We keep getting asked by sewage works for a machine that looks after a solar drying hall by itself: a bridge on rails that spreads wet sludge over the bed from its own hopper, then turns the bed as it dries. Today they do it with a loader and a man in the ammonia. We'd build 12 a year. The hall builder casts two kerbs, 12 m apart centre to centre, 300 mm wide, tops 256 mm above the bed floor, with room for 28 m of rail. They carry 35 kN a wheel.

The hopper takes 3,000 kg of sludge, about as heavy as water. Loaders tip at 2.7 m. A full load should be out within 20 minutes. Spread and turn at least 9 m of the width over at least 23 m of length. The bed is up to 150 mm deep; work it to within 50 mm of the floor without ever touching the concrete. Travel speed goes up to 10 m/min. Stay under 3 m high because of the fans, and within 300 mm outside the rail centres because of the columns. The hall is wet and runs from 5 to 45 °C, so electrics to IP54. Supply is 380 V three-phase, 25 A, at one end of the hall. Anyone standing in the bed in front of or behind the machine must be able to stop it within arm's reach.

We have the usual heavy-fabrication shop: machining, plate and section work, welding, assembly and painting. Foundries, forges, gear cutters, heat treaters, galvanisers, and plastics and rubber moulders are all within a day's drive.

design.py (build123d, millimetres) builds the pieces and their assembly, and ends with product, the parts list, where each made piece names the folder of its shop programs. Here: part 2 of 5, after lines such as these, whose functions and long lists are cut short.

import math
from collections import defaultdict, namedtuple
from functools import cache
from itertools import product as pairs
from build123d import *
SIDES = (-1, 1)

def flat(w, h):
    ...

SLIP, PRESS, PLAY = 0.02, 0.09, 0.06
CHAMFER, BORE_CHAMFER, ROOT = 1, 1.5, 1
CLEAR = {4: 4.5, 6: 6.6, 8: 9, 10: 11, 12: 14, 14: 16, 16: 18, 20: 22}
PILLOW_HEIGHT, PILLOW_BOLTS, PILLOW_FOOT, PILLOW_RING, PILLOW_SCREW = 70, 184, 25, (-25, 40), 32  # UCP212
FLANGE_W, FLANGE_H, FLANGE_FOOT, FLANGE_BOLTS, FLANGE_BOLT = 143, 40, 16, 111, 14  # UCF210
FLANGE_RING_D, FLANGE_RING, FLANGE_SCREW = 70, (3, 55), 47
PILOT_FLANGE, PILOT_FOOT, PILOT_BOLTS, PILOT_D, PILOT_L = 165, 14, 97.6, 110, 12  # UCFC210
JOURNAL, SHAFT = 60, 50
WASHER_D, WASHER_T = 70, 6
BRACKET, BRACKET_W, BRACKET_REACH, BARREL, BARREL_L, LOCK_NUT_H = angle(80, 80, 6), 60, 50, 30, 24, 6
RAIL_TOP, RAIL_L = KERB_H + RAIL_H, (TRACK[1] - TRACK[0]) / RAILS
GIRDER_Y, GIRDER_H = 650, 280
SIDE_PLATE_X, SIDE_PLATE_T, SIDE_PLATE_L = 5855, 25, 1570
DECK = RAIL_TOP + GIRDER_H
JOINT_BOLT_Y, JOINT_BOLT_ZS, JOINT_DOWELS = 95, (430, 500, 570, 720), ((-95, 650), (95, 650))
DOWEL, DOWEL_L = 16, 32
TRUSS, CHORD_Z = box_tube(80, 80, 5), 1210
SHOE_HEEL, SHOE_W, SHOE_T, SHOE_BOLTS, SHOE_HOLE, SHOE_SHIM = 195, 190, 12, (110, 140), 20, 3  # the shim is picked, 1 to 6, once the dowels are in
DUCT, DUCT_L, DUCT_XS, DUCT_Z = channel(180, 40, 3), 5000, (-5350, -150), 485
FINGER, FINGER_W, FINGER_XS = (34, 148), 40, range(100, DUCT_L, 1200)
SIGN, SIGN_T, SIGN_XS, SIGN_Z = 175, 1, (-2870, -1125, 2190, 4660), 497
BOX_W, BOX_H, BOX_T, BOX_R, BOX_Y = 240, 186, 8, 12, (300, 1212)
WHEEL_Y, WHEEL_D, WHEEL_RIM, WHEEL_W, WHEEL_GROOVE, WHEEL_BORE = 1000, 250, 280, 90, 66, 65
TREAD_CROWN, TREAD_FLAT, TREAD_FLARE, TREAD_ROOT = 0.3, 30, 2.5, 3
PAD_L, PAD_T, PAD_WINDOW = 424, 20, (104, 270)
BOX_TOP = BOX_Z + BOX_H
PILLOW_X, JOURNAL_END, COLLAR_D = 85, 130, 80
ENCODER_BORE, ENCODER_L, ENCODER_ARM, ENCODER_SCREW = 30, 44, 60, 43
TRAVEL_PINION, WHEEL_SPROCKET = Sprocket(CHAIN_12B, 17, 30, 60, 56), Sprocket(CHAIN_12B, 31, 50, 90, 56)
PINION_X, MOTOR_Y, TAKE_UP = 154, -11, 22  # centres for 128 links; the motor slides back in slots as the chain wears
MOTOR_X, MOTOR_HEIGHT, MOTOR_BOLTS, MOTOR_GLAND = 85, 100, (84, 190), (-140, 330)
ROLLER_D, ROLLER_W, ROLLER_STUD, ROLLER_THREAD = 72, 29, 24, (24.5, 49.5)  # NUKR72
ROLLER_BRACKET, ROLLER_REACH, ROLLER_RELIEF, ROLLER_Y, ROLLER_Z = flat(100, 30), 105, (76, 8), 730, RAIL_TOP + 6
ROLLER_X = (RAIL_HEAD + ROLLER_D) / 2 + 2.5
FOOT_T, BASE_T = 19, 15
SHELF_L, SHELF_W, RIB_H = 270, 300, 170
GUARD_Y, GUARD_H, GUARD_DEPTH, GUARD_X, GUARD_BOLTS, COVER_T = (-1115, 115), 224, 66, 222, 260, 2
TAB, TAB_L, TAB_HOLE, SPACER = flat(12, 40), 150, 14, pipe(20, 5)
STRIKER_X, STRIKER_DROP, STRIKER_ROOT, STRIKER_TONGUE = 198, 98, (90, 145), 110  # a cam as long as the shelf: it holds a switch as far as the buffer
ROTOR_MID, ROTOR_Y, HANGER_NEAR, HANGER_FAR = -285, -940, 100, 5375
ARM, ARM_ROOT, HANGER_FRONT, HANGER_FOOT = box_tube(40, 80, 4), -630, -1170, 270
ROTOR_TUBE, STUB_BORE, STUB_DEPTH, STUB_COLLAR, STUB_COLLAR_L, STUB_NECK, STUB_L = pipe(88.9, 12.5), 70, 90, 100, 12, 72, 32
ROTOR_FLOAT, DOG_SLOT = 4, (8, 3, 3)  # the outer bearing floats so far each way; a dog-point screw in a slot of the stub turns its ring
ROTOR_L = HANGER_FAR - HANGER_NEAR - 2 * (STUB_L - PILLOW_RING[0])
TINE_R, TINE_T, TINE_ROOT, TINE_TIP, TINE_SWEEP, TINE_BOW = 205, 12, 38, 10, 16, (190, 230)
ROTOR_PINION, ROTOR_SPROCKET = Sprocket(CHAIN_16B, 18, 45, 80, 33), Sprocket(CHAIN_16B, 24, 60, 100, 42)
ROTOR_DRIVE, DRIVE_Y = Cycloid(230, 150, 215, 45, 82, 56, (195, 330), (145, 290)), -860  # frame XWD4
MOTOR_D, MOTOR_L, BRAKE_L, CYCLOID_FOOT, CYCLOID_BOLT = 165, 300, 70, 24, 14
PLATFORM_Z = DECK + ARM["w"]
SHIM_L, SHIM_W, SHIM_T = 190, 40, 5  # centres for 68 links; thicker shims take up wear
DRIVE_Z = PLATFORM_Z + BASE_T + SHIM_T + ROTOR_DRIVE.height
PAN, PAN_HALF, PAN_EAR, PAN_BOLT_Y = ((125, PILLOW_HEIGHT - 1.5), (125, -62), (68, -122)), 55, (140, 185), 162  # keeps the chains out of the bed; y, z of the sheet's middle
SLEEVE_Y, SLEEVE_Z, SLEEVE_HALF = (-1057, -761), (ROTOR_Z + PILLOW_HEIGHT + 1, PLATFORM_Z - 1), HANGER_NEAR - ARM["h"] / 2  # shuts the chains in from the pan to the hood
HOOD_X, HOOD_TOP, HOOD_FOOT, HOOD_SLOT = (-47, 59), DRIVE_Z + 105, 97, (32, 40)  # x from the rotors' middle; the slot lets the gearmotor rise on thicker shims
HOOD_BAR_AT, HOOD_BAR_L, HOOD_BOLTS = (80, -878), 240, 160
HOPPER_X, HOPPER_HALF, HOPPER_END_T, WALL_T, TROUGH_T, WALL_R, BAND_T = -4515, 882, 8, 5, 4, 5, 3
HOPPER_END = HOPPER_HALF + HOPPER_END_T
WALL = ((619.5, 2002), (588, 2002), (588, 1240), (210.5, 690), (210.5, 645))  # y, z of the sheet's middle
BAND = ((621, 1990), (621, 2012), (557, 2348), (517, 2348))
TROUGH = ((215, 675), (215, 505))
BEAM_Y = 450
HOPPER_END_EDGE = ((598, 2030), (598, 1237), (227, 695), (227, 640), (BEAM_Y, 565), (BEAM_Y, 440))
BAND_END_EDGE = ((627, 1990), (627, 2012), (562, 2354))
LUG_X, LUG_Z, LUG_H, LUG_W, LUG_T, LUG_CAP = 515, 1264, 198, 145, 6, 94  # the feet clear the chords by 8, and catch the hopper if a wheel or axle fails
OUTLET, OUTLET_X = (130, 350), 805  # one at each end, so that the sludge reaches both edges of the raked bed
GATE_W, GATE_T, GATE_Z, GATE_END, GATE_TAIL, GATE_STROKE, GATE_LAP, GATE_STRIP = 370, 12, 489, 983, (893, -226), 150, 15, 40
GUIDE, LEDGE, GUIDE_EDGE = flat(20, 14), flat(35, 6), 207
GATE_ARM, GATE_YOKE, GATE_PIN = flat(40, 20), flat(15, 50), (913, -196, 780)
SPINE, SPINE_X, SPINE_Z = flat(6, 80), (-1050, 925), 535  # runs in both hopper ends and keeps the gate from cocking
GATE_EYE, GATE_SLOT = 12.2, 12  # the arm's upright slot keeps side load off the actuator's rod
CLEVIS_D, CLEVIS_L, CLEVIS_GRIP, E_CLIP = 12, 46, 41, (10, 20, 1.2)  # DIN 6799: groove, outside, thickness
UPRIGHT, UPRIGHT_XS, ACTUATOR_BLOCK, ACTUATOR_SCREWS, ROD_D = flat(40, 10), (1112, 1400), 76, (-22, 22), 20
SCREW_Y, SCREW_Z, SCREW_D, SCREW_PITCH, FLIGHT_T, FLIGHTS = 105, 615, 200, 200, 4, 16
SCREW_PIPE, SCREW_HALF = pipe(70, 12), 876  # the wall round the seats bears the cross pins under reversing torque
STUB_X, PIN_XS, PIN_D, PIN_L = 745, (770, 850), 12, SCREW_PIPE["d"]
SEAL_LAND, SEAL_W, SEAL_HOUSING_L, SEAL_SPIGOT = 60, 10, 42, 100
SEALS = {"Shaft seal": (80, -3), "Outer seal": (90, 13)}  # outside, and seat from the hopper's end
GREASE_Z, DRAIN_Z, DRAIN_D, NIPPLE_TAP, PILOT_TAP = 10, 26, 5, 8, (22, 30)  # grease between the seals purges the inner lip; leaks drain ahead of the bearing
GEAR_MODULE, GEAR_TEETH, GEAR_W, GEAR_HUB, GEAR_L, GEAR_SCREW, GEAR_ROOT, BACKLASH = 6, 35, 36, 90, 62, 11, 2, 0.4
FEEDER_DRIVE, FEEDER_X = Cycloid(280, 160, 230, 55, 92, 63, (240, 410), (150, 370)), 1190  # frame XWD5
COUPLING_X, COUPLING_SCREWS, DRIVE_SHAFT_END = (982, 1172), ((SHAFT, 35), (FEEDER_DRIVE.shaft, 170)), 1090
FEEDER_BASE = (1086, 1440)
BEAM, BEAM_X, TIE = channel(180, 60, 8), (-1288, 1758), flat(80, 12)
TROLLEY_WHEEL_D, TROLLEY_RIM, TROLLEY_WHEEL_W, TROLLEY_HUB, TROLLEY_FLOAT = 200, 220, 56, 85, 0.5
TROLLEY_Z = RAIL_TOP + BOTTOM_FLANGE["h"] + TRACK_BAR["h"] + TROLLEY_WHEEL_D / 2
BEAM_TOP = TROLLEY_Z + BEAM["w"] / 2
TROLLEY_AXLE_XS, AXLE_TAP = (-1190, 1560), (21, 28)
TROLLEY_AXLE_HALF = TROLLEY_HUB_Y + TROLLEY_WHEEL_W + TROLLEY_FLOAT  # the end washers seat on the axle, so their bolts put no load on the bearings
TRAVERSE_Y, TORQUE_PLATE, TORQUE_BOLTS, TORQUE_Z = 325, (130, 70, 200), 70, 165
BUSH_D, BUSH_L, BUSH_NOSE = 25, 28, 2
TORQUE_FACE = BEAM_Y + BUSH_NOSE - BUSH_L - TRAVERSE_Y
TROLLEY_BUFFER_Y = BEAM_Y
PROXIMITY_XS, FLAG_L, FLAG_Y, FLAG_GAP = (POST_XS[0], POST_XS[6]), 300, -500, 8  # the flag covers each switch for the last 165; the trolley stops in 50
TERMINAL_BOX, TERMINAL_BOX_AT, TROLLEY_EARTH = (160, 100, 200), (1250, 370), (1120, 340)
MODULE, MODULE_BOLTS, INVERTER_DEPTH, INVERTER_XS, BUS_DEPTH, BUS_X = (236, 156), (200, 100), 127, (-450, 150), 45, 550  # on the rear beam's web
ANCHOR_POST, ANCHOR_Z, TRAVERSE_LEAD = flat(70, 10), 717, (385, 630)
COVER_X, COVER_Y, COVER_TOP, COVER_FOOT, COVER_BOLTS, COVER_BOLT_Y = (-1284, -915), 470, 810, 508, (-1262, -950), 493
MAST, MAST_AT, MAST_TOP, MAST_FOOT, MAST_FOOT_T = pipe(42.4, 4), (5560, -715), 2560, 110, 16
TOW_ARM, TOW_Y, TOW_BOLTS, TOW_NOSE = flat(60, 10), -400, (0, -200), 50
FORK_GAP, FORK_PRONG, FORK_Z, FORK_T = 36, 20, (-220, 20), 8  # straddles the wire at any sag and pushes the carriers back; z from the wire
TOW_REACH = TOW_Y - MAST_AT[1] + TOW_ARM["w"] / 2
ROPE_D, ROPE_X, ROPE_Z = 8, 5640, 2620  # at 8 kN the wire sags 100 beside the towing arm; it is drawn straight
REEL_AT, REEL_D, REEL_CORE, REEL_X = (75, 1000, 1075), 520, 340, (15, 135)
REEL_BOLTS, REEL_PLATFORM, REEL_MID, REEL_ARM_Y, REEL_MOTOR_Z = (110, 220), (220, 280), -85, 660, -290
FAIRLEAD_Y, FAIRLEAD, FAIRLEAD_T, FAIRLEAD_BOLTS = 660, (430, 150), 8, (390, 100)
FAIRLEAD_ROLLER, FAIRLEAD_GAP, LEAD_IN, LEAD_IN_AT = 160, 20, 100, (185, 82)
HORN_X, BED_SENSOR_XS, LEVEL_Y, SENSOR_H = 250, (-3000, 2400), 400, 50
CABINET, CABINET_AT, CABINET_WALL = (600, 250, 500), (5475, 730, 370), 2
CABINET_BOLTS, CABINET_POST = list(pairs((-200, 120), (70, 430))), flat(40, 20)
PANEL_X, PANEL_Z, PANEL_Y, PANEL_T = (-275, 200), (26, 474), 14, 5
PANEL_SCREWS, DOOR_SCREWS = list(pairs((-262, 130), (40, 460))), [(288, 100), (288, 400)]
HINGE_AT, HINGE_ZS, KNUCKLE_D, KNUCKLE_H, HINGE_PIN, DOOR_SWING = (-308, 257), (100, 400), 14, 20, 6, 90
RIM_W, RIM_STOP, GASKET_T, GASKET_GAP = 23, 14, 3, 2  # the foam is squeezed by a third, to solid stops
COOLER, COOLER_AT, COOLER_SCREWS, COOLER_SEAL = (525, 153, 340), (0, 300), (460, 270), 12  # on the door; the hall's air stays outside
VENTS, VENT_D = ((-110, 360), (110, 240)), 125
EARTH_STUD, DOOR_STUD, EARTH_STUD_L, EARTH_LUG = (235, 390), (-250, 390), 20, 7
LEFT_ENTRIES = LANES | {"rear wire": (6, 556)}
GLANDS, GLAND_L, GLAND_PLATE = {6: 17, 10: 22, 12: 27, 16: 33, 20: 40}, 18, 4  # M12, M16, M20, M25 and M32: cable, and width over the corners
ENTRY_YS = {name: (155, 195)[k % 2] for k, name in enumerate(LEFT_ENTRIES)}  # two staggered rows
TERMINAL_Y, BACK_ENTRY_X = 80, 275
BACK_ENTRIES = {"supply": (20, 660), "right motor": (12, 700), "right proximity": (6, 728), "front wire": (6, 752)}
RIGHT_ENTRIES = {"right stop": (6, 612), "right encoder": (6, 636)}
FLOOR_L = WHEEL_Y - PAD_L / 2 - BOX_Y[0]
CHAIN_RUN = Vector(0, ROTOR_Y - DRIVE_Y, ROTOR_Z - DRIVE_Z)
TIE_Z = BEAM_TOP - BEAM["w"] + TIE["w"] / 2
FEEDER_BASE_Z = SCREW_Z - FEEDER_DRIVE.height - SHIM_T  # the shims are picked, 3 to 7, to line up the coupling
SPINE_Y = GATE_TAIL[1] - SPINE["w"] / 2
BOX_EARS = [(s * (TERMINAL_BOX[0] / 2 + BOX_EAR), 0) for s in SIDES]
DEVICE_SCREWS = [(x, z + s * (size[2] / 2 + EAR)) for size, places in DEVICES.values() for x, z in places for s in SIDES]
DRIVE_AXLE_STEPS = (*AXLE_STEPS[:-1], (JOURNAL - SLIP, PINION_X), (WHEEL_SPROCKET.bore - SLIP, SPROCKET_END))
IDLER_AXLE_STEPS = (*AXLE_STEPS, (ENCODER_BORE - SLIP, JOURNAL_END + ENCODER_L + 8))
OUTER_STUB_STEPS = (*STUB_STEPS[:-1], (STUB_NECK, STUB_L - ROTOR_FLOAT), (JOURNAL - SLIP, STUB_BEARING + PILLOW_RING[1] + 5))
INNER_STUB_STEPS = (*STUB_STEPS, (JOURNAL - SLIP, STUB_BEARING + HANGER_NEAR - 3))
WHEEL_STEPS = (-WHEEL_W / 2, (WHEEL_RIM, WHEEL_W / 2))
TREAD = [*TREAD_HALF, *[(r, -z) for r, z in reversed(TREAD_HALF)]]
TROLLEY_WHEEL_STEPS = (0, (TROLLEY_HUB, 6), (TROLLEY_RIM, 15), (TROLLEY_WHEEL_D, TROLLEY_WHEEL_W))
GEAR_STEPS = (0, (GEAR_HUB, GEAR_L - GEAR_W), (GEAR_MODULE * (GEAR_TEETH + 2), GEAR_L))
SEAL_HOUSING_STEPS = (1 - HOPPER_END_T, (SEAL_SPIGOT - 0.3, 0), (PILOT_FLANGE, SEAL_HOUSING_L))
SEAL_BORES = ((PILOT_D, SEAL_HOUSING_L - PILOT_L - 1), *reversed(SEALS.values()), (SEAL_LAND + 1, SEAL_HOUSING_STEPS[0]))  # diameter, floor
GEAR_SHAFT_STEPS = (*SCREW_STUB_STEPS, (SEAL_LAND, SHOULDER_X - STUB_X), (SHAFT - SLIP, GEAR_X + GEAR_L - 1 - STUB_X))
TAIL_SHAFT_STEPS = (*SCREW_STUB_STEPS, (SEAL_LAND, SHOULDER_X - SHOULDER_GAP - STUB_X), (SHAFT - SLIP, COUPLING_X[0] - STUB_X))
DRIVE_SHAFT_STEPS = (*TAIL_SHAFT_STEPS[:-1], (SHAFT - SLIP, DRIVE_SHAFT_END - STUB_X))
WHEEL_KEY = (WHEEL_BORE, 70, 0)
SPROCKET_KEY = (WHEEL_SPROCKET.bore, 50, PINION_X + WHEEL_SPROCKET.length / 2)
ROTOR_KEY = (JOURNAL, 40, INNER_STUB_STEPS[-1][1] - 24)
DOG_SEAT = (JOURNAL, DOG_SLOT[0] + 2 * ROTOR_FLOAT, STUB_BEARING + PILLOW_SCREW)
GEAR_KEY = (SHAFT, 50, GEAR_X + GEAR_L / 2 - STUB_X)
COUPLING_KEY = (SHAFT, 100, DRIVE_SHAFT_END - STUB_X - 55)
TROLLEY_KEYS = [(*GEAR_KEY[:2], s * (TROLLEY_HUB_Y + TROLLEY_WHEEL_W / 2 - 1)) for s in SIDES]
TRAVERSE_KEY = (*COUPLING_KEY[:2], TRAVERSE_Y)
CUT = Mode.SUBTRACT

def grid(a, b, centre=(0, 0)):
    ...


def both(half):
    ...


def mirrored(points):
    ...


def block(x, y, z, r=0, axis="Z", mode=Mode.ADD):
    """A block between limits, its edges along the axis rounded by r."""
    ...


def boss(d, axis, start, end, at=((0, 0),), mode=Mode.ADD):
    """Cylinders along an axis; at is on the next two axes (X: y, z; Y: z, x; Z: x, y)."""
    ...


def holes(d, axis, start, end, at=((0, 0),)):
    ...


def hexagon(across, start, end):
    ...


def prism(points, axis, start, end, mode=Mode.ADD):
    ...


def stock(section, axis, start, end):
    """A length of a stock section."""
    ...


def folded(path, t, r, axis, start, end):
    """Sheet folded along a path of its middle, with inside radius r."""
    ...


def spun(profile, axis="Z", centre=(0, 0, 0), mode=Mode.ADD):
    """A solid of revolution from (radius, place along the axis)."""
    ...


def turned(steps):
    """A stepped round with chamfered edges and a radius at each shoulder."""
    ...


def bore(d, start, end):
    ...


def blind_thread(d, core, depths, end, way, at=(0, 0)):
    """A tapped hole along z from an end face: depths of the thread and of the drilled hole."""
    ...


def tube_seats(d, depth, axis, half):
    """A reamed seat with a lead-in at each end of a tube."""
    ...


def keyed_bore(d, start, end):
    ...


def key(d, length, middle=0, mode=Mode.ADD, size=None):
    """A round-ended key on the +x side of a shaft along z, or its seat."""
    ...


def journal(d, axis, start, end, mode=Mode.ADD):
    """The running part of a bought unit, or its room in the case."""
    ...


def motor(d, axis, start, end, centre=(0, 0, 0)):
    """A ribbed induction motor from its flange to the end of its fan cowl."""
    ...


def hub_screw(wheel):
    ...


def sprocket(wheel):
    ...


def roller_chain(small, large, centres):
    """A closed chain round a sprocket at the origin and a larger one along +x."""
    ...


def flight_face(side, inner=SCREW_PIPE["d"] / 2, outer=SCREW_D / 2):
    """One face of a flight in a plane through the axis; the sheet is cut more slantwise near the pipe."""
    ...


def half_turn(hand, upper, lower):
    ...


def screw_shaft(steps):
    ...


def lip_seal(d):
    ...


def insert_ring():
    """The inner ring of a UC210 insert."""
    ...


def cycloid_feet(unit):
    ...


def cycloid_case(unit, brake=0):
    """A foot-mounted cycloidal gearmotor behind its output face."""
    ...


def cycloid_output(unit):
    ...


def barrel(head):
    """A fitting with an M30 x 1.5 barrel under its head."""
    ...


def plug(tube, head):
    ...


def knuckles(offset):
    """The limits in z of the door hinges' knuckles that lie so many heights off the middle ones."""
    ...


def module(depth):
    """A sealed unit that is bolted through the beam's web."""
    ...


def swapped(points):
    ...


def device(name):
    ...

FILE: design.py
@cache
def make_chain_hood():
    with BuildPart() as p:
        (front, rear), (left, right), (half, rise), t = SLEEVE_Y, HOOD_X, HOOD_SLOT, COVER_T
        low, foot = PLATFORM_Z + 1, PLATFORM_Z + TAB["w"] + t / 2
        folded([(low, left), (HOOD_TOP, left), (HOOD_TOP, right), (foot, right), (foot, HOOD_FOOT)], t, t, "Y", front + t / 2, rear - t / 2)
        block((left - t, left + t), (DRIVE_Y - half, DRIVE_Y + half), (low - 2 * half, DRIVE_Z + rise), half - 1, "X", CUT)
        holes(CLEAR[8], "Z", foot - t / 2, foot + t / 2, [(HOOD_BAR_AT[0], HOOD_BAR_AT[1] + y) for y in both(HOOD_BOLTS / 2)])
    return p.part


@cache
def make_hood_end():
    with BuildPart() as p:
        block((HOOD_X[0] - COVER_T / 2, HOOD_X[1]), both(COVER_T / 2), (PLATFORM_Z + 1, HOOD_TOP + COVER_T / 2), 2 * COVER_T, "Y")
    return p.part


@cache
def make_reel_platform():
    with BuildPart() as p:
        block(both(REEL_PLATFORM[0] / 2), both(REEL_PLATFORM[1] / 2), (0, BASE_T), 8)
        holes(12, "Z", 0, BASE_T, grid(*REEL_BOLTS))
    return p.part


@cache
def make_fairlead_base():
    with BuildPart() as p:
        block(both(FAIRLEAD[0] / 2), both(FAIRLEAD[1] / 2), (-BASE_T, 0), 8)
        holes(8, "Z", -BASE_T, 0, grid(*FAIRLEAD_BOLTS))
    return p.part


@cache
def make_duct_finger():
    with BuildPart() as p:
        folded([(-FINGER[0], BAND_T / 2), (-BAND_T / 2, BAND_T / 2), (-BAND_T / 2, FINGER[1])], BAND_T, BAND_T, "X", *both(FINGER_W / 2))
    return p.part


@cache
def make_cable_duct():
    with BuildPart() as p:
        stock(DUCT, "X", 0, DUCT_L)
    return p.part


@cache
def make_sensor_bracket():
    with BuildPart() as p:
        stock(BRACKET, "X", *both(BRACKET_W / 2))
        holes(BARREL + 1, "Z", 0, BRACKET["wall"], [(0, BRACKET_REACH)])
    return p.part


@cache
def make_mast_foot():
    with BuildPart() as p:
        block(both(MAST_FOOT / 2), both(MAST_FOOT / 2), (0, MAST_FOOT_T), 8)
        holes(16, "Z", 0, MAST_FOOT_T, [(0, -6)])  # drain
    return p.part


@cache
def make_mast():
    with BuildPart() as p:
        stock(MAST, "Z", 0, MAST_TOP - DECK - MAST_FOOT_T)
    return p.part


@cache
def make_towing_arm():
    with BuildPart() as p:
        stock(flat(TOW_ARM["h"], TOW_ARM["w"]), "Y", -TOW_REACH, TOW_NOSE)
        holes(CLEAR[8], "Z", *both(TOW_ARM["h"] / 2), [(0, y) for y in TOW_BOLTS])
    return p.part


@cache
def make_towing_fork():
    with BuildPart() as p:
        (low, high), gap, arm_z = FORK_Z, FORK_GAP / 2, MAST_TOP - ROPE_Z
        block(both(gap + FORK_PRONG), (0, FORK_T), (low - FORK_PRONG, high), 8, "Y")
        block((MAST_AT[0] - TOW_ARM["w"] / 2 - ROPE_X, -gap), (0, FORK_T), (arm_z - 8, arm_z + TOW_ARM["h"] + 8), 4, "Y")
        block(both(gap), (0, FORK_T), (low, high + FORK_PRONG), 8, "Y", CUT)
    return p.part


@cache
def make_warning_plate():
    with BuildPart() as p:
        block(both(SIGN / 2), (-SIGN_T, 0), both(SIGN / 2), 4, "Y")
    return p.part


# ---------------------------------------------------------------- end carriages

@cache
def make_carriage_side_plate():
    with BuildPart() as p:
        block((0, SIDE_PLATE_T), both(SIDE_PLATE_L / 2), (0, BOX_TOP - RAIL_TOP), 10, "X")
        holes(20, "X", 0, SIDE_PLATE_T, [(g + y, z - RAIL_TOP) for g in both(GIRDER_Y) for y in both(JOINT_BOLT_Y) for z in JOINT_BOLT_ZS])
        holes(DOWEL, "X", 0, SIDE_PLATE_T, [(g + y, z - RAIL_TOP) for g in both(GIRDER_Y) for y, z in JOINT_DOWELS])
        holes(12, "X", 0, SIDE_PLATE_T, [(y, TIE_Z - RAIL_TOP) for y in both(TROLLEY_BUFFER_Y)])
    return p.part


@cache
def make_wheel_box():
    with BuildPart() as p:
        x, z = (BOX_W - BOX_T) / 2, BOX_H - BOX_T / 2
        folded([(0, -x), (z, -x), (z, x), (0, x)], BOX_T, BOX_R, "Y", *both((BOX_Y[1] - BOX_Y[0]) / 2))
        holes(SHOE_HOLE, "Z", BOX_H - BOX_T, BOX_H, grid(*SHOE_BOLTS, (0, GIRDER_Y - sum(BOX_Y) / 2)))
    return p.part


@cache
def make_box_doubler():
    with BuildPart() as p:
        block(both(SHOE_W / 2), both(SHOE_W / 2 + 35), (-PAD_T, 0), 5)
        holes(16, "Z", -PAD_T, 0, grid(*SHOE_BOLTS))
    return p.part


@cache
def make_box_cap():
    with BuildPart() as p:
        block(both(BOX_W / 2), both(BOX_T / 2), (0, BOX_H))
        fillet(p.edges().filter_by(Axis.Y).group_by(Axis.Z)[-1], BOX_R + BOX_T)
    return p.part


@cache
def make_box_floor():
    with BuildPart() as p:
        block(both(BOX_W / 2), both(FLOOR_L / 2), (-BOX_T, 0))
    return p.part


@cache
def make_bearing_pad():
    with BuildPart() as p:
        block(both(BOX_W / 2), both(PAD_L / 2), (0, PAD_T), 5)
        block(both(PAD_WINDOW[0] / 2), both(PAD_WINDOW[1] / 2), (0, PAD_T), 10, mode=CUT)
        holes(16, "Z", 0, PAD_T, grid(2 * PILLOW_X, PILLOW_BOLTS))
    return p.part


@cache
def make_motor_shelf():
    with BuildPart() as p:
        block((0, SHELF_L), both(SHELF_W / 2), (-BASE_T, 0), 5)
        with BuildSketch():
            with Locations(*grid(*MOTOR_BOLTS, (BOX_W / 2 + MOTOR_X, MOTOR_Y + TAKE_UP / 2))):
                SlotCenterToCenter(TAKE_UP, CLEAR[12] + 1, rotation=90)
        extrude(amount=-BASE_T, mode=CUT)
    return p.part


@cache
def make_shelf_rib():
    with BuildPart() as p:
        prism([(0, 0), (RIB_H, 0), (RIB_H, 30), (20, SHELF_L - 15), (0, SHELF_L - 15)], "Y", *both(BOX_T / 2))
    return p.part


@cache
def make_roller_bracket():
    with BuildPart() as p:
        (width, depth), half = ROLLER_RELIEF, ROLLER_BRACKET["h"] / 2
        stock(ROLLER_BRACKET, "X", -BOX_W / 2, ROLLER_REACH)
        block(both(width / 2), both(ROLLER_BRACKET["w"] / 2), (-half, depth - half), mode=CUT)
        holes(ROLLER_STUD, "Z", -half, half, [(x, 0) for x in both(ROLLER_X)])
    return p.part


@cache
def make_guide_roller():  # its ring turns on rollers
    with BuildPart() as p:
        r = ROLLER_D / 2
        spun([(ROLLER_STUD / 2, -ROLLER_THREAD[1]), (ROLLER_STUD / 2, 0), (22, 0), (22, 1), (r - 1, 1), (r, 2), (r, ROLLER_W), (r - 1, ROLLER_W + 1)])
    return p.part


@cache
def make_carriage_tab():
    with BuildPart() as p:
        stock(TAB, "Z", -TAB_HOLE, TAB_L - TAB_HOLE)
        holes(8, "X", *both(TAB["w"] / 2))
    return p.part


@cache
def make_chain_guard():
    with BuildPart() as p:
        t, y, z = COVER_T, (GUARD_Y[1] - GUARD_Y[0] - COVER_T) / 2, (GUARD_H - COVER_T) / 2
        folded([(-z, -GUARD_DEPTH), (-z, -t / 2), (z, -t / 2), (z, -GUARD_DEPTH)], t, t, "Y", *both(y - 2.5 * t))
        folded([(-GUARD_DEPTH, -y), (-t / 2, -y), (-t / 2, y), (-GUARD_DEPTH, y)], t, t, "Z", *both(z - 2.5 * t))
        holes(CLEAR[10], "X", -t, 0, [(y, 0) for y in both(GUARD_BOLTS / 2)])
    return p.part


@cache
def make_guard_spacer():
    with BuildPart() as p:
        stock(SPACER, "Z", 0, GUARD_X - COVER_T - BOX_W / 2 - TAB["w"])
    return p.part


@cache
def make_switch_striker():
    with BuildPart() as p:
        t, x = WALL_T, STRIKER_X + WALL_T / 2
        folded([(-t / 2, STRIKER_ROOT[1]), (-t / 2, x), (-STRIKER_DROP, x)], t, WALL_R, "Y", *both(SHELF_W / 2))
        block(STRIKER_ROOT, both(STRIKER_TONGUE / 2), (-t, 0))
    return p.part


@cache
def make_travel_wheel():
    with BuildPart() as p:
        turned(WHEEL_STEPS)
        with BuildSketch(Plane.XZ) as groove:
            Polygon(*TREAD, align=None)
            fillet(groove.vertices().group_by(Axis.X)[0], TREAD_ROOT)
        revolve(axis=Axis.Z, mode=CUT)
        keyed_bore(WHEEL_BORE, *both(WHEEL_W / 2))
    return p.part


@cache
def make_drive_axle():
    with BuildPart() as p:
        turned(DRIVE_AXLE_STEPS)
        key(*WHEEL_KEY, mode=CUT)
        key(*SPROCKET_KEY, mode=CUT)
    return p.part


@cache
def make_idler_axle():
    with BuildPart() as p:
        turned(IDLER_AXLE_STEPS)
        key(*WHEEL_KEY, mode=CUT)
    return p.part


@cache
def make_travel_sprocket():
    with BuildPart() as p:
        sprocket(TRAVEL_PINION)
        holes(10, "Y", 0, TRAVEL_PINION.hub, [(hub_screw(TRAVEL_PINION), 0)])
    return p.part


@cache
def make_wheel_sprocket():
    with BuildPart() as p:
        sprocket(WHEEL_SPROCKET)
        holes(10, "Y", 0, WHEEL_SPROCKET.hub, [(hub_screw(WHEEL_SPROCKET), 0)])
    return p.part


@cache
def make_travel_chain():
    with BuildPart() as p:
        roller_chain(TRAVEL_PINION, WHEEL_SPROCKET, WHEEL_Y + MOTOR_Y)
    return p.part


@cache
def make_pillow_block():  # the insert's balls and ball seat are left out
    with BuildPart() as p:
        boss(136, "Z", -23, 23)
        prism([(0, -68), (PILLOW_HEIGHT - PILLOW_FOOT, -72), (PILLOW_HEIGHT - PILLOW_FOOT, 72), (0, 68)], "Z", -16, 16)
        block((PILLOW_HEIGHT - PILLOW_FOOT, PILLOW_HEIGHT), (-120, 120), (-33, 33), 12, "X")
        holes(20, "X", 0, PILLOW_HEIGHT, [(y, 0) for y in both(PILLOW_BOLTS / 2)])
        boss(8, "X", -78, -60)  # grease nipple
        journal(80, "Z", -23, 23, CUT)
    return p.part


@cache
def make_pillow_bearing_ring():
    with BuildPart() as p:
        journal(80, "Z", -23, 23)
        boss(80, "Z", *PILLOW_RING)
        bore(JOURNAL, *PILLOW_RING)
        holes(10, "X", -40, 0, [(0, PILLOW_SCREW)])
    return p.part


@cache
def make_travel_gearmotor():
    with BuildPart() as p:
        block((-60, 60), (-70, 70), (10 - MOTOR_HEIGHT, 95), 18, "X")
        block((-60, 60), (-112, 112), (-MOTOR_HEIGHT, FOOT_T - MOTOR_HEIGHT), 8)
        spun([(55, 95), (62, 125)])
        motor(156, "Z", 125, 500)
        block((MOTOR_GLAND[0] + 18, -60), (-45, 45), (MOTOR_GLAND[1] - 70, MOTOR_GLAND[1] + 25), 8, "X")
        boss(24, "X", MOTOR_GLAND[0], -100, [(0, MOTOR_GLAND[1])])
        block((70, 108), (-8, 8), (410, 455), 4, "Y")  # brake release
        block((60, 122), (-35, 35), (250, 330), 8, "X")  # brake rectifier box
        holes(CLEAR[12], "Z", -MOTOR_HEIGHT, FOOT_T - MOTOR_HEIGHT, grid(*MOTOR_BOLTS))
        journal(40, "X", -45, 60, CUT)
    return p.part


@cache
def make_travel_output():
    with BuildPart() as p:
        journal(40, "Z", -45, 60)
        boss(40, "Z", 60, PINION_X - MOTOR_X)
        boss(TRAVEL_PINION.bore - SLIP, "Z", 60, PINION_X - MOTOR_X + TRAVEL_PINION.length + 4)
        key(TRAVEL_PINION.bore, 50, PINION_X - MOTOR_X + 30)
    return p.part


@cache
def make_wheel_encoder():
    with BuildPart() as p:
        boss(76, "Z", 4, ENCODER_L - 8)
        block((30, ENCODER_ARM + 10), (-10, 10), (4, 7))
        boss(18, "Z", 2, 4, [(ENCODER_ARM, 0)])
        holes(CLEAR[8], "Z", 2, 7, [(ENCODER_ARM, 0)])
        journal(40, "Z", 4, ENCODER_L - 8, CUT)
    return p.part


@cache
def make_encoder_hub():
    with BuildPart() as p:
        journal(40, "Z", 4, ENCODER_L - 8)
        boss(40, "Z", 4, ENCODER_L)
        boss(46, "Z", ENCODER_L - 7, ENCODER_L + 5)
        bore(ENCODER_BORE, 4, ENCODER_L + 5)
        holes(8, "X", -23, 0, [(0, ENCODER_SCREW)])
    return p.part


# ---------------------------------------------------------------- rotors

@cache
def make_rotor_tube():
    with BuildPart() as p:
        stock(ROTOR_TUBE, "Z", *both(ROTOR_L / 2))
        tube_seats(STUB_BORE, STUB_DEPTH, "Z", ROTOR_L / 2)
    return p.part


@cache
def make_outer_stub():
    with BuildPart() as p:
        turned(OUTER_STUB_STEPS)
        key(*DOG_SEAT, mode=CUT, size=DOG_SLOT)
    return p.part


@cache
def make_inner_stub():
    with BuildPart() as p:
        turned(INNER_STUB_STEPS)
        key(*ROTOR_KEY, mode=CUT)
    return p.part


@cache
def make_tine():
    with BuildPart() as p:
        tip, across = Vector(TINE_R, 0).rotate(Axis.Z, TINE_SWEEP), Vector(0, TINE_TIP).rotate(Axis.Z, 3 * TINE_SWEEP)
        with BuildSketch():
            with BuildLine():
                back = RadiusArc((TINE_ROOT, -TINE_ROOT / 2), tip, -TINE_BOW[1])
                front = RadiusArc(tip + across, (TINE_ROOT, TINE_ROOT / 2), TINE_BOW[0])
                Line(back @ 1, front @ 0)
                Line(front @ 1, back @ 0)
            make_face()
            Circle(ROTOR_TUBE["d"] / 2, mode=CUT)
        extrude(amount=TINE_T / 2, both=True)
    return p.part


@cache
def make_drive_sprocket():
    with BuildPart() as p:
        sprocket(ROTOR_PINION)
    return p.part


@cache
def make_rotor_sprocket():
    with BuildPart() as p:
        sprocket(ROTOR_SPROCKET)
        holes(10, "Y", 0, ROTOR_SPROCKET.hub, [(hub_screw(ROTOR_SPROCKET), 0)])
    return p.part


@cache
def make_rotor_chain():
    with BuildPart() as p:
        roller_chain(ROTOR_PINION, ROTOR_SPROCKET, CHAIN_RUN.length)
    return p.part


@cache
def make_chain_pan():
    with BuildPart() as p:
        folded(mirrored([(PAN_EAR[0], PAN[0][1]), *PAN]), BAND_T, BAND_T, "X", *both(PAN_HALF))
        for s in SIDES:
            block(both(HANGER_NEAR + 18), sorted(s * y for y in PAN_EAR), (PILLOW_HEIGHT - BAND_T, PILLOW_HEIGHT))
        holes(CLEAR[10], "Z", PILLOW_HEIGHT - BAND_T, PILLOW_HEIGHT, grid(2 * HANGER_NEAR, 2 * PAN_BOLT_Y))
    return p.part


@cache
def make_pan_side():
    with BuildPart() as p:
        edge = [(PAN[0][0] + 6, PAN[0][1] - 4), *[(y + 6, z - 6) for y, z in PAN[1:]]]
        r = ROTOR_SPROCKET.hub / 2 + 2
        prism(mirrored(edge), "X", *both(BAND_T / 2))
        holes(2 * r, "X", *both(BAND_T / 2))
        block(both(BAND_T / 2), both(r), (0, PILLOW_HEIGHT), mode=CUT)
    return p.part


@cache
def make_foot_shim():
    with BuildPart() as p:
        half = CLEAR[CYCLOID_BOLT] / 2
        block(both(SHIM_L / 2), both(SHIM_W / 2), (0, SHIM_T), 4)
        for s in SIDES:  # the slots take the bolts of either gearmotor
            block(sorted((s * (ROTOR_DRIVE.bolts[0] / 2 - half), s * (FEEDER_DRIVE.bolts[0] / 2 + half))), (-SHIM_W, half), (0, SHIM_T), 6, mode=CUT)
    return p.part


@cache
def make_end_washer():
    with BuildPart() as p:
        boss(WASHER_D, "Z", 0, WASHER_T)
        holes(CLEAR[12], "Z", 0, WASHER_T)
    return p.part


@cache
def make_rotor_gearmotor():
    with BuildPart() as p:
        cycloid_case(ROTOR_DRIVE, BRAKE_L)
    return p.part


@cache
def make_rotor_output():
    with BuildPart() as p:
        cycloid_output(ROTOR_DRIVE)
        holes(12, "Z", ROTOR_DRIVE.shaft_length - 30, ROTOR_DRIVE.shaft_length)
    return p.part


# ---------------------------------------------------------------- hopper

@cache
def make_hopper_wall():
    with BuildPart() as p:
        folded(WALL, WALL_T, WALL_R, "X", *both(HOPPER_HALF))
    return p.part


@cache
def make_hopper_end():
    with BuildPart() as p:
        prism(mirrored(HOPPER_END_EDGE), "X", *both(HOPPER_END_T / 2))
        holes(SEAL_SPIGOT, "X", *both(HOPPER_END_T / 2), [(y, SCREW_Z) for y in both(SCREW_Y)])
        block(both(HOPPER_END_T / 2), both(GATE_W / 2 + 3), (GATE_Z - 2, GATE_Z + GATE_T + 2), 3, "X", CUT)
        block(both(HOPPER_END_T / 2), [SPINE_Y + y for y in both(SPINE["w"] / 2 + 3)], [SPINE_Z + z for z in both(SPINE["h"] / 2 + 2)], 3, "X", CUT)
    return p.part


@cache
def make_rim_band():
    with BuildPart() as p:
        folded(BAND, BAND_T, WALL_R, "X", *both(HOPPER_END))
    return p.part


@cache
def make_rim_end():
    with BuildPart() as p:
        prism(mirrored(BAND_END_EDGE), "X", *both(BAND_T / 2))
    return p.part


@cache
def make_trough():
    with BuildPart() as p:
        folded(mirrored(TROUGH), TROUGH_T, WALL_R, "X", *both(HOPPER_HALF))
        for x in both(OUTLET_X):
            block((x - OUTLET[0] / 2, x + OUTLET[0] / 2), both(OUTLET[1] / 2), (GATE_Z, SCREW_Z), 10, mode=CUT)
    return p.part


@cache
def make_lug_doubler():
    with BuildPart() as p:
        block(both(LUG_W / 2), both(LUG_T / 2), (0, LUG_H), 4, "Y")
    return p.part


@cache
def make_lug_post():
    with BuildPart() as p:
        stock(TRUSS, "Z", 0, LUG_H)
    return p.part


@cache
def make_lug_cap():
    with BuildPart() as p:
        block(both(LUG_W / 2), both(LUG_CAP / 2), (0, LUG_T), 4)
    return p.part


@cache
def make_oblong_plug():
    with BuildPart() as p:
        plug(ARM, 3)
    return p.part


@cache
def make_gate_guide():
    with BuildPart() as p:
        stock(GUIDE, "X", *both(HOPPER_HALF))
    return p.part


@cache
def make_gate_ledge():
    with BuildPart() as p:
        stock(LEDGE, "X", *both(HOPPER_HALF))
    return p.part


@cache
def make_gate():
    with BuildPart() as p:
        (tail_x, tail_y), y, blade = GATE_TAIL, GATE_W / 2, OUTLET[0] / 2 + GATE_LAP
        prism([(-OUTLET_X - blade, -y), (tail_x, -y), (tail_x, tail_y), (GATE_END, tail_y), (GATE_END, y), (-OUTLET_X - blade, y)], "Z", 0, GATE_T)
        fillet(p.edges().filter_by(Axis.Z), 2.5)
        block(both(OUTLET_X - blade), both(y - GATE_STRIP), (0, GATE_T), 12, mode=CUT)
    return p.part


@cache
def make_gate_yoke():
    with BuildPart() as p:
        stock(GATE_YOKE, "Y", GATE_TAIL[1], GATE_W / 2)
    return p.part


@cache
def make_gate_arm():
    with BuildPart() as p:
        stock(GATE_ARM, "Z", GATE_Z + GATE_T - GATE_PIN[2], 20 + GATE_SLOT / 2)
        with BuildSketch(Plane.ZX):
            SlotCenterToCenter(GATE_SLOT, GATE_EYE)
        extrude(amount=GATE_ARM["h"] / 2, both=True, mode=CUT)
    return p.part


@cache
def make_gate_spine():
    with BuildPart() as p:
        stock(SPINE, "X", *SPINE_X)
    return p.part


@cache
def make_clevis_pin():
    with BuildPart() as p:
        r, groove, past = CLEVIS_D / 2, E_CLIP[0] / 2, -CLEVIS_GRIP - E_CLIP[2] - 0.05
        spun([(r - CHAMFER, -CLEVIS_L), (r, CHAMFER - CLEVIS_L), (r, past), (groove, past), (groove, -CLEVIS_GRIP), (r, -CLEVIS_GRIP), (r, 0), (r + 4, 0), (r + 4, 4)])
    return p.part


@cache
def make_retaining_clip():
    with BuildPart() as p:
        groove, outside, t = E_CLIP
        boss(outside, "Z", 0, t)
        holes(groove, "Z", 0, t)
        block((0, outside), both(0.42 * groove), (0, t), mode=CUT)
    return p.part


@cache
def make_actuator_upright():
    with BuildPart() as p:
        stock(UPRIGHT, "Z", FEEDER_BASE_Z - GATE_PIN[2], ACTUATOR_BLOCK / 2)
        holes(CLEAR[8], "Y", *both(UPRIGHT["h"] / 2), [(z, 0) for z in ACTUATOR_SCREWS])
    return p.part


@cache
def make_gate_actuator():
    with BuildPart() as p:
        (near, far), half = UPRIGHT_XS, ACTUATOR_BLOCK / 2
        boss(46, "X", near - 22, far + 25)
        for x in UPRIGHT_XS:
            block((x - 12, x + 12), both(half), both(half), 4, "X")
        holes(8, "Y", -half, 12 - half, list(pairs(ACTUATOR_SCREWS, UPRIGHT_XS)))
        holes(ROD_D + PLAY, "X", near - 22, far - 20)
    return p.part


@cache
def make_actuator_rod():
    with BuildPart() as p:
        boss(ROD_D, "X", 24, 290)
        block((0, 24), (-6, 6), (-6, 6))
        boss(28, "Y", *both(ROD_D / 2))
        holes(GATE_EYE, "Y", *both(ROD_D / 2))
    return p.part


@cache
def make_screw_pipe():
    with BuildPart() as p:
        stock(SCREW_PIPE, "X", *both(SCREW_HALF))
        tube_seats(SHAFT, SCREW_HALF - STUB_X, "X", SCREW_HALF)
        holes(PIN_D, "Z", *both(SCREW_PIPE["d"]), [(s * x, 0) for s in SIDES for x in PIN_XS])
    return p.part


@cache
def make_right_flight():
    with BuildPart() as p:
        half_turn(1, flight_face(1), flight_face(-1))
    return p.part


@cache
def make_left_flight():
    with BuildPart() as p:
        half_turn(-1, flight_face(1), flight_face(-1))
    return p.part

@cache
def make_gear_shaft():
    with BuildPart() as p:
        screw_shaft(GEAR_SHAFT_STEPS)
        key(*GEAR_KEY, mode=CUT)
        blind_thread(12, 10.2, AXLE_TAP, GEAR_SHAFT_STEPS[-1][1], -1)
    return p.part


@cache
def make_tail_shaft():
    with BuildPart() as p:
        screw_shaft(TAIL_SHAFT_STEPS)
    return p.part


@cache
def make_drive_shaft():
    with BuildPart() as p:
        screw_shaft(DRIVE_SHAFT_STEPS)
        key(*COUPLING_KEY, mode=CUT)
    return p.part


@cache
def make_spring_pin():
    with BuildPart() as p:
        boss(PIN_D, "Z", *both(PIN_L / 2))
        holes(7.5, "Z", *both(PIN_L / 2))
    return p.part


@cache
def make_seal_housing():
    with BuildPart() as p:
        turned(SEAL_HOUSING_STEPS)
        rim, c = PILOT_FLANGE / 2, BORE_CHAMFER
        for (d, floor), mouth in zip(SEAL_BORES[:-1], (SEAL_HOUSING_L, *(z for _, z in SEAL_BORES))):
            spun([(d / 2, floor), (d / 2, mouth - c), (d / 2 + c, mouth)], mode=CUT)
        bore(*SEAL_BORES[-1], SEAL_BORES[-2][1])
        for at in grid(PILOT_BOLTS, PILOT_BOLTS):
            blind_thread(FLANGE_BOLT, 12, PILOT_TAP, SEAL_HOUSING_L, -1, at)
        holes(5, "Y", 0, rim, [(GREASE_Z, 0)])
        holes(6, "Y", rim - NIPPLE_TAP, rim, [(GREASE_Z, 0)])
        holes(DRAIN_D, "Y", -rim, 0, [(DRAIN_Z, 0)])
    return p.part


@cache
def make_shaft_seal():
    with BuildPart() as p:
        lip_seal(SEALS["Shaft seal"][0])
    return p.part


@cache
def make_outer_seal():
    with BuildPart() as p:
        lip_seal(SEALS["Outer seal"][0])
    return p.part


@cache
def make_grease_nipple():
    with BuildPart() as p:
        spun([(3, -5), (3, 0), (2.5, 4), (2.5, 7), (3.2, 8), (2, 11)])
        hexagon(7, 0, 3)
    return p.part


@cache
def make_piloted_bearing():  # the insert's balls and ball seat are left out
    with BuildPart() as p:
        spun([((PILOT_D - SLIP) / 2, 0), ((PILOT_D - SLIP) / 2, PILOT_L), (PILOT_FLANGE / 2, PILOT_L), (PILOT_FLANGE / 2, PILOT_L + PILOT_FOOT), (53, PILOT_L + PILOT_FOOT), (50, FLANGE_H)])
        holes(CLEAR[FLANGE_BOLT], "Z", PILOT_L, PILOT_L + PILOT_FOOT, grid(PILOT_BOLTS, PILOT_BOLTS))
        journal(FLANGE_RING_D, "Z", 0, FLANGE_H, CUT)
    return p.part


@cache
def make_piloted_bearing_ring():
    with BuildPart() as p:
        insert_ring()
    return p.part


@cache
def make_flange_bearing():  # the insert's balls and ball seat are left out
    with BuildPart() as p:
        block(both(FLANGE_W / 2), both(FLANGE_W / 2), (0, FLANGE_FOOT), 16)
        spun([(61, FLANGE_FOOT), (55, FLANGE_H)])
        holes(CLEAR[FLANGE_BOLT], "Z", 0, FLANGE_FOOT, grid(FLANGE_BOLTS, FLANGE_BOLTS))
        journal(FLANGE_RING_D, "Z", 0, FLANGE_H, CUT)
    return p.part


@cache
def make_flange_bearing_ring():
    with BuildPart() as p:
        insert_ring()
    return p.part


@cache
def make_feeder_gear():
    with BuildPart() as p:
        turned(GEAR_STEPS)
        pitch, pressure = GEAR_MODULE * GEAR_TEETH / 2, math.radians(20)
        base, root, past = pitch * math.cos(pressure), pitch - 1.25 * GEAR_MODULE, pitch + 1.1 * GEAR_MODULE
        involute = lambda a: math.tan(a) - a
        half = lambda r: (math.pi * GEAR_MODULE / 2 + BACKLASH) / 2 / pitch + involute(math.acos(base / r)) - involute(pressure)
        polar = lambda r, a: (r * math.cos(a), r * math.sin(a))
        form = root + GEAR_ROOT
        radii, floor = [form + (past - form) * k / 6 for k in range(7)], half(form) - 0.6 * GEAR_ROOT / root
        with BuildSketch(mode=Mode.PRIVATE) as gap:
            with BuildLine():
                for s in SIDES:
                    flank = Spline(*[polar(r, s * half(r)) for r in radii])
                    TangentArc(flank @ 0, polar(root, s * floor), tangent=-(flank % 0))
                ThreePointArc(*[polar(root, s * floor) for s in (-1, 0, 1)])
                ThreePointArc(*[polar(past, s * half(past)) for s in (-1, 0, 1)])
            make_face()
        with BuildSketch(Plane.XY.offset(GEAR_L - GEAR_W)):
            with PolarLocations(0, GEAR_TEETH, 180 / GEAR_TEETH):
                add(gap.sketch)
        extrude(amount=GEAR_W, dir=(0, 0, 1), mode=CUT)
        keyed_bore(SHAFT, 0, GEAR_L)
        holes(10, "Y", 0, GEAR_HUB, [(GEAR_SCREW, 0)])
    return p.part


@cache
def make_feeder_coupling():
    with BuildPart() as p:
        length, middle = COUPLING_X[1] - COUPLING_X[0], DRIVE_SHAFT_END + 4 - COUPLING_X[0]
        spun([(42, 0), (42, 70), (70, 70), (70, middle - 2), (55, middle - 2), (55, middle + 2), (70, middle + 2), (70, 150), (42, 150), (42, length)])
        keyed_bore(SHAFT, 0, middle)
        keyed_bore(FEEDER_DRIVE.shaft, middle, length)
        holes(10, "Y", 0, 45, [(z, 0) for _, z in COUPLING_SCREWS])
    return p.part


@cache
def make_feeder_gearmotor():
    with BuildPart() as p:
        cycloid_case(FEEDER_DRIVE)
    return p.part


@cache
def make_feeder_output():
    with BuildPart() as p:
        cycloid_output(FEEDER_DRIVE)
    return p.part


# ---------------------------------------------------------------- trolley

@cache
def make_trolley_beam():
    with BuildPart() as p:
        stock(BEAM, "X", *BEAM_X)
        holes(SHAFT + 12, "Z", 0, BEAM["wall"], [(x, 0) for x in TROLLEY_AXLE_XS])
        holes(CLEAR[FLANGE_BOLT], "Z", 0, BEAM["wall"], [at for x in TROLLEY_AXLE_XS for at in grid(FLANGE_BOLTS, FLANGE_BOLTS, (x, 0))])
        holes(8, "Y", *both(BEAM["w"] / 2), [(COVER_BOLT_Y - BEAM_Y, x) for x in COVER_BOLTS])
        holes(CLEAR[8], "Z", 0, BEAM["wall"], [at for x in (*INVERTER_XS, BUS_X) for at in grid(*MODULE_BOLTS, (x, 0))])
    return p.part


@cache
def make_trolley_tie():
    with BuildPart() as p:
        stock(TIE, "Y", *both(BEAM_Y + BEAM["h"]))
    return p.part


@cache
def make_switch_flag():
    with BuildPart() as p:
        stock(BRACKET, "X", *both(FLAG_L / 2))
    return p.part


@cache
def make_anchor_post():
    with BuildPart() as p:
        stock(ANCHOR_POST, "Z", TROLLEY_Z - ANCHOR_Z, ANCHOR_POST["w"] / 2)
        holes(BARREL + 1, "Y", *both(ANCHOR_POST["h"] / 2))
    return p.part


@cache
def make_feeder_base():
    with BuildPart() as p:
        block(FEEDER_BASE, both(BEAM_Y), (-BASE_T, 0), 5)
        holes(CYCLOID_BOLT, "Z", -BASE_T, 0, [(FEEDER_X - x, SCREW_Y + y) for x, y in cycloid_feet(FEEDER_DRIVE)])
        holes(6, "Z", -BASE_T, 0, [(TERMINAL_BOX_AT[0] + x, TERMINAL_BOX_AT[1] + y) for x, y in BOX_EARS])
        holes(8, "Z", -BASE_T, 0, [TROLLEY_EARTH])
    return p.part


@cache
def make_torque_plate():
    with BuildPart() as p:
        block(both(TORQUE_PLATE[0] / 2), (-BASE_T, 0), TORQUE_PLATE[1:], 8, "Y")
        holes(BUSH_D, "Y", -BASE_T, 0, [(TORQUE_Z, x) for x in both(TORQUE_BOLTS / 2)])
    return p.part


@cache
def make_torque_bush():
    with BuildPart() as p:
        boss(BUSH_D, "Z", BUSH_NOSE, BUSH_L - BUSH_NOSE)
        boss(17, "Z", 0, BUSH_L)
        holes(12.5, "Z", 0, BUSH_L)
    return p.part


@cache
def make_trolley_axle():
    with BuildPart() as p:
        boss(SHAFT, "Z", *both(TROLLEY_AXLE_HALF))
        for seat in (*TROLLEY_KEYS, TRAVERSE_KEY):
            key(*seat, mode=CUT)
        for s in SIDES:
            blind_thread(12, 10.2, AXLE_TAP, s * TROLLEY_AXLE_HALF, -s)
    return p.part


@cache
def make_trolley_wheel():
    with BuildPart() as p:
        turned(TROLLEY_WHEEL_STEPS)
        keyed_bore(SHAFT, 0, TROLLEY_WHEEL_W)
    return p.part


@cache
def make_traverse_gearmotor():
    with BuildPart() as p:
        block((-85, 85), (-70, 70), (-80, 262), 60, "Y")
        block((-52, 52), (70, TORQUE_FACE), (TORQUE_Z - 20, TORQUE_Z + 20), 10, "Y")
        motor(MOTOR_D, "Y", -70, -420, (0, 0, 175))
        block((60, 130), (-230, -140), (130, 220), 8, "X")
        holes(12, "Y", TORQUE_FACE - 24, TORQUE_FACE, [(TORQUE_Z, x) for x in both(TORQUE_BOLTS / 2)])
        journal(70, "Y", -70, 70, CUT)
    return p.part


@cache
def make_traverse_output():
    with BuildPart() as p:
        journal(70, "Z", -73, 73)
        keyed_bore(SHAFT, -73, 73)
    return p.part


@cache
def make_drive_cover():
    with BuildPart() as p:
        y, t = COVER_Y - COVER_T / 2, COVER_T
        folded(mirrored([(COVER_FOOT, t / 2), (y, t / 2), (y, COVER_TOP - BEAM_TOP - t / 2)]), t, t, "X", *COVER_X)
        holes(CLEAR[10], "Z", 0, t, list(pairs(COVER_BOLTS, both(COVER_BOLT_Y))))
    return p.part


@cache
def make_cover_end():
    with BuildPart() as p:
        block((-COVER_T, 0), both(COVER_Y), (5, COVER_TOP - BEAM_TOP), 2 * COVER_T, "X")
    return p.part


@cache
def make_cover_back():  # shuts the gears in
    with BuildPart() as p:
        r, z = PILOT_FLANGE / 2 + 4, SCREW_Z - BEAM_TOP
        block((0, COVER_T), both(COVER_Y), (5, COVER_TOP - BEAM_TOP), 2 * COVER_T, "X")
        for y, half, top in (*[(y, r, z + r) for y in both(SCREW_Y)], (TRAVERSE_LEAD[0], 10, TRAVERSE_LEAD[1] + 12 - BEAM_TOP)):
            block((0, COVER_T), (y - half, y + half), (-2 * r, top), half - 1, "X", CUT)
    return p.part


# ---------------------------------------------------------------- electrics

@cache
def make_reel_drive():
    with BuildPart() as p:
        foot = PLATFORM_Z + BASE_T - REEL_AT[2]
        block((-150, 0), (-85, 85), (foot + 5, 80), 30, "X")
        block((-165, -5), (-130, 130), (foot, foot + FOOT_T), 8)
        motor(140, "X", -150, -350, (0, 0, REEL_MOTOR_Z))
        block((-115, -35), (-125, -85), (-140, -20), 8, "Y")
        holes(CLEAR[12], "Z", foot, foot + FOOT_T, grid(*REEL_BOLTS, (REEL_MID, 0)))
        journal(50, "X", -120, 0, CUT)
    return p.part


@cache
def make_reel_drum():
    with BuildPart() as p:
        (a, b), rim, core = REEL_X, REEL_D / 2, REEL_CORE / 2
        journal(50, "X", -120, 0)
        spun([(25, 0), (25, a), (core, a), (rim, a + 10), (rim, a + 30), (core, a + 30), (core, b - 30), (rim, b - 30), (rim, b - 10), (core, b),
              (45, b), (45, b + 90), (85, b + 90), (85, b + 105), (75, b + 105), (75, b + 245), (62, b + 258)], "X")
    return p.part


@cache
def make_fairlead():  # its three rollers turn on their own bearings
    with BuildPart() as p:
        (y, z), reach = LEAD_IN_AT, (FAIRLEAD_ROLLER + FAIRLEAD_GAP) / 2
        block(both(FAIRLEAD[0] / 2), both(FAIRLEAD[1] / 2), (0, FAIRLEAD_T), 8)
        block((-56, 56), (0, y + 20), (0, FAIRLEAD_T))
        boss(FAIRLEAD_ROLLER, "Z", FAIRLEAD_T, 48, [(x, 0) for x in both(reach)])
        block(both(reach + 20), (-20, 20), (48, 54), 8)
        for x in both(53):
            block((x - 3, x + 3), (y - 20, y + 20), (0, z + 20))
        boss(LEAD_IN, "X", -50, 50, [LEAD_IN_AT])
        holes(CLEAR[8], "Z", 0, FAIRLEAD_T, grid(*FAIRLEAD_BOLTS))
    return p.part


@cache
def make_cable_anchor():
    with BuildPart() as p:
        barrel([(22, 0), (22, 25), (40, 46), (40, 50)])
        spun([(8.5, -BARREL_L), (8.5, 5), (12, 22), (21, 38), (36, 50)], mode=CUT)
    return p.part


@cache
def make_ultrasonic_sensor():
    with BuildPart() as p:
        barrel([(20, 0), (20, 6), (15, 6), (15, SENSOR_H - 12), (6, SENSOR_H - 12), (6, SENSOR_H)])
    return p.part


@cache
def make_level_sensor():
    with BuildPart() as p:
        barrel([(20, 0), (20, 6), (15, 6), (15, SENSOR_H - 16), (6, SENSOR_H - 12), (6, SENSOR_H)])
    return p.part


@cache
def make_trolley_inverter():
    with BuildPart() as p:
        module(INVERTER_DEPTH)
        for x in range(-90, 91, 20):
            block((x - 6, x + 6), (-INVERTER_DEPTH, 12 - INVERTER_DEPTH), both(MODULE[1] / 2), mode=CUT)
    return p.part


@cache
def make_bus_module():
    with BuildPart() as p:
        module(BUS_DEPTH)
    return p.part


@cache
def make_proximity_switch():
    with BuildPart() as p:
        barrel([(20, 0), (20, 6), (15, 6), (15, 30), (6, 34), (6, SENSOR_H)])
    return p.part


@cache
def make_stop_button():
    with BuildPart() as p:
        barrel([(22, 0), (22, 14), (12, 14), (12, 26), (24, 26), (24, 34), (14, 42)])
    return p.part


@cache
def make_warning_horn():
    with BuildPart() as p:
        barrel([(22, 0), (22, 60), (38, 72), (38, 115), (24, 130)])
    return p.part


@cache
def make_lock_nut():
    with BuildPart() as p:
        hexagon(36, 0, LOCK_NUT_H)
        holes(BARREL, "Z", 0, LOCK_NUT_H)
    return p.part


@cache
def make_cabinet():
    with BuildPart() as p:
        (w, d, h), t, floor = CABINET, CABINET_WALL, CABINET_AT[2]
        block(both(w / 2), (0, d - GASKET_GAP), (0, h))
        block(both(w / 2 - t), (t, d - GASKET_GAP - t), (t, h - t), mode=CUT)
        block(both(w / 2 - RIM_W), (t, d), (RIM_W, h - RIM_W), mode=CUT)
        boss(RIM_STOP, "Y", d - 14, d, swapped(DOOR_SCREWS))
        holes(6, "Y", d - 14, d, swapped(DOOR_SCREWS))
        boss(16, "Y", t, PANEL_Y, swapped(PANEL_SCREWS))
        holes(6, "Y", t, PANEL_Y, swapped(PANEL_SCREWS))
        holes(CLEAR[8], "Y", 0, t, swapped(CABINET_BOLTS))
        boss(8, "Y", *both(EARTH_STUD_L), swapped([EARTH_STUD]))
        block((-w / 2 - GLAND_PLATE, -w / 2), (130, 218), (22, 206), 8, "X")
        glands = [(size, "X", -w / 2 - GLAND_PLATE - GLAND_L, t - w / 2, (ENTRY_YS[name], z - floor)) for name, (size, z) in LEFT_ENTRIES.items()]
        glands += [(size, "Y", -GLAND_L, t, (z - floor, BACK_ENTRY_X)) for size, z in BACK_ENTRIES.values()]
        glands += [(size, "X", w / 2 - t, w / 2 + GLAND_L, (TERMINAL_Y, z - floor)) for size, z in RIGHT_ENTRIES.values()]
        for size, axis, start, end, at in glands:
            boss(GLANDS[size], axis, start, end, [at])
            holes(size, axis, start, end, [at])
        (x, y), r = HINGE_AT, KNUCKLE_D / 2
        for z in knuckles(-1) + knuckles(1):
            block((x - r, -w / 2), (d - 26, d - 6), z)
            block((x - r, x + r), (d - 26, y), z)
            boss(KNUCKLE_D, "Z", *z, [HINGE_AT])
            holes(HINGE_PIN, "Z", *z, [HINGE_AT])
    return p.part


@cache
def make_cabinet_door():
    with BuildPart() as p:
        block(both(CABINET[0] / 2), (0, CABINET_WALL), (0, CABINET[2]), 3, "Y")
        holes(CLEAR[6], "Y", 0, CABINET_WALL, swapped(DOOR_SCREWS + grid(*COOLER_SCREWS, COOLER_AT)))
        holes(VENT_D, "Y", 0, CABINET_WALL, swapped(VENTS))
        boss(8, "Y", -EARTH_STUD_L, 0, swapped([DOOR_STUD]))
        x, y = HINGE_AT[0], HINGE_AT[1] - CABINET[1]
        for low, high in knuckles(0):
            z = (low, high - 0.3)
            block((x, x + 30), (CABINET_WALL, y), z)
            block((x - 25, x), (y + x + CABINET[0] / 2, y), z)  # meets the side wall when the door stands open
            boss(KNUCKLE_D, "Z", *z, [(x, y)])
            holes(HINGE_PIN + 0.1, "Z", *z, [(x, y)])
    return p.part


@cache
def make_hinge_pin():
    with BuildPart() as p:
        spun([(HINGE_PIN / 2 - 1, -3 * KNUCKLE_H), (HINGE_PIN / 2, 2 - 3 * KNUCKLE_H), (HINGE_PIN / 2, 0), (5, 0), (5, 3)])
    return p.part


@cache
def make_door_gasket():
    with BuildPart() as p:
        (w, _, h), y = CABINET, (0, GASKET_T)
        block(both(w / 2), y, (0, h))
        block(both(w / 2 - RIM_W), y, (RIM_W, h - RIM_W), mode=CUT)
        holes(RIM_STOP, "Y", *y, swapped(DOOR_SCREWS))
    return p.part


@cache
def make_cooler_gasket():
    with BuildPart() as p:
        w, _, h = COOLER
        block(both(w / 2), (0, GASKET_T), both(h / 2), 12, "Y")
        block(both(w / 2 - COOLER_SEAL), (0, GASKET_T), both(h / 2 - COOLER_SEAL), mode=CUT)
    return p.part


@cache
def make_cooling_unit():
    with BuildPart() as p:
        w, d, h = COOLER
        block(both(w / 2), (GASKET_GAP, d), both(h / 2), 12, "Y")
        block(both(w / 2 - COOLER_SEAL - 1), (0, GASKET_GAP), both(h / 2 - COOLER_SEAL - 1))
        holes(VENT_D, "Y", 0, 20, [(z - COOLER_AT[1], x - COOLER_AT[0]) for x, z in VENTS])
        holes(6, "Y", 0, 12, swapped(grid(*COOLER_SCREWS)))
        for z in range(-120, 121, 30):  # louvres of the outer circuit
            block(both(w / 2 - 40), (d - 8, d), (z - 7, z + 7), mode=CUT)
    return p.part


@cache
def make_cabinet_post():
    with BuildPart() as p:
        stock(CABINET_POST, "Z", RAIL_TOP - CABINET_AT[2], CABINET[2] - 40)
        holes(8, "Y", *both(CABINET_POST["h"] / 2), [(z, 0) for _, z in (*CABINET_BOLTS[:2], EARTH_STUD)])
    return p.part


@cache
def make_mounting_panel():
    with BuildPart() as p:
        block(PANEL_X, (0, PANEL_T), PANEL_Z, 4, "Y")
        holes(CLEAR[6], "Y", 0, PANEL_T, swapped(PANEL_SCREWS))
        holes(4, "Y", 0, PANEL_T, swapped(DEVICE_SCREWS))
    return p.part


@cache
def make_inverter():
    with BuildPart() as p:
        device("Inverter")
    return p.part


@cache
def make_plc():
    with BuildPart() as p:
        device("PLC")
    return p.part


@cache
def make_safety_relay():
    with BuildPart() as p:
        device("Safety relay")
    return p.part


@cache
def make_power_supply():
    with BuildPart() as p:
        device("Power supply")
    return p.part


@cache
def make_relay_module():
    with BuildPart() as p:
        device("Relay module")
    return p.part


@cache
def make_contactor():
    with BuildPart() as p:
        device("Contactor")
    return p.part


@cache
def make_fuse_block():
    with BuildPart() as p:
        device("Fuse block")
    return p.part


@cache
def make_motor_breaker():
    with BuildPart() as p:
        device("Motor breaker")
    return p.part


@cache
def make_mains_terminal():
    with BuildPart() as p:
        device("Mains terminal")
    return p.part


@cache
def make_cabinet_heater():
    with BuildPart() as p:
        device("Cabinet heater")
    return p.part


@cache
def make_terminal_strip():
    with BuildPart() as p:
        device("Terminal strip")
    return p.part
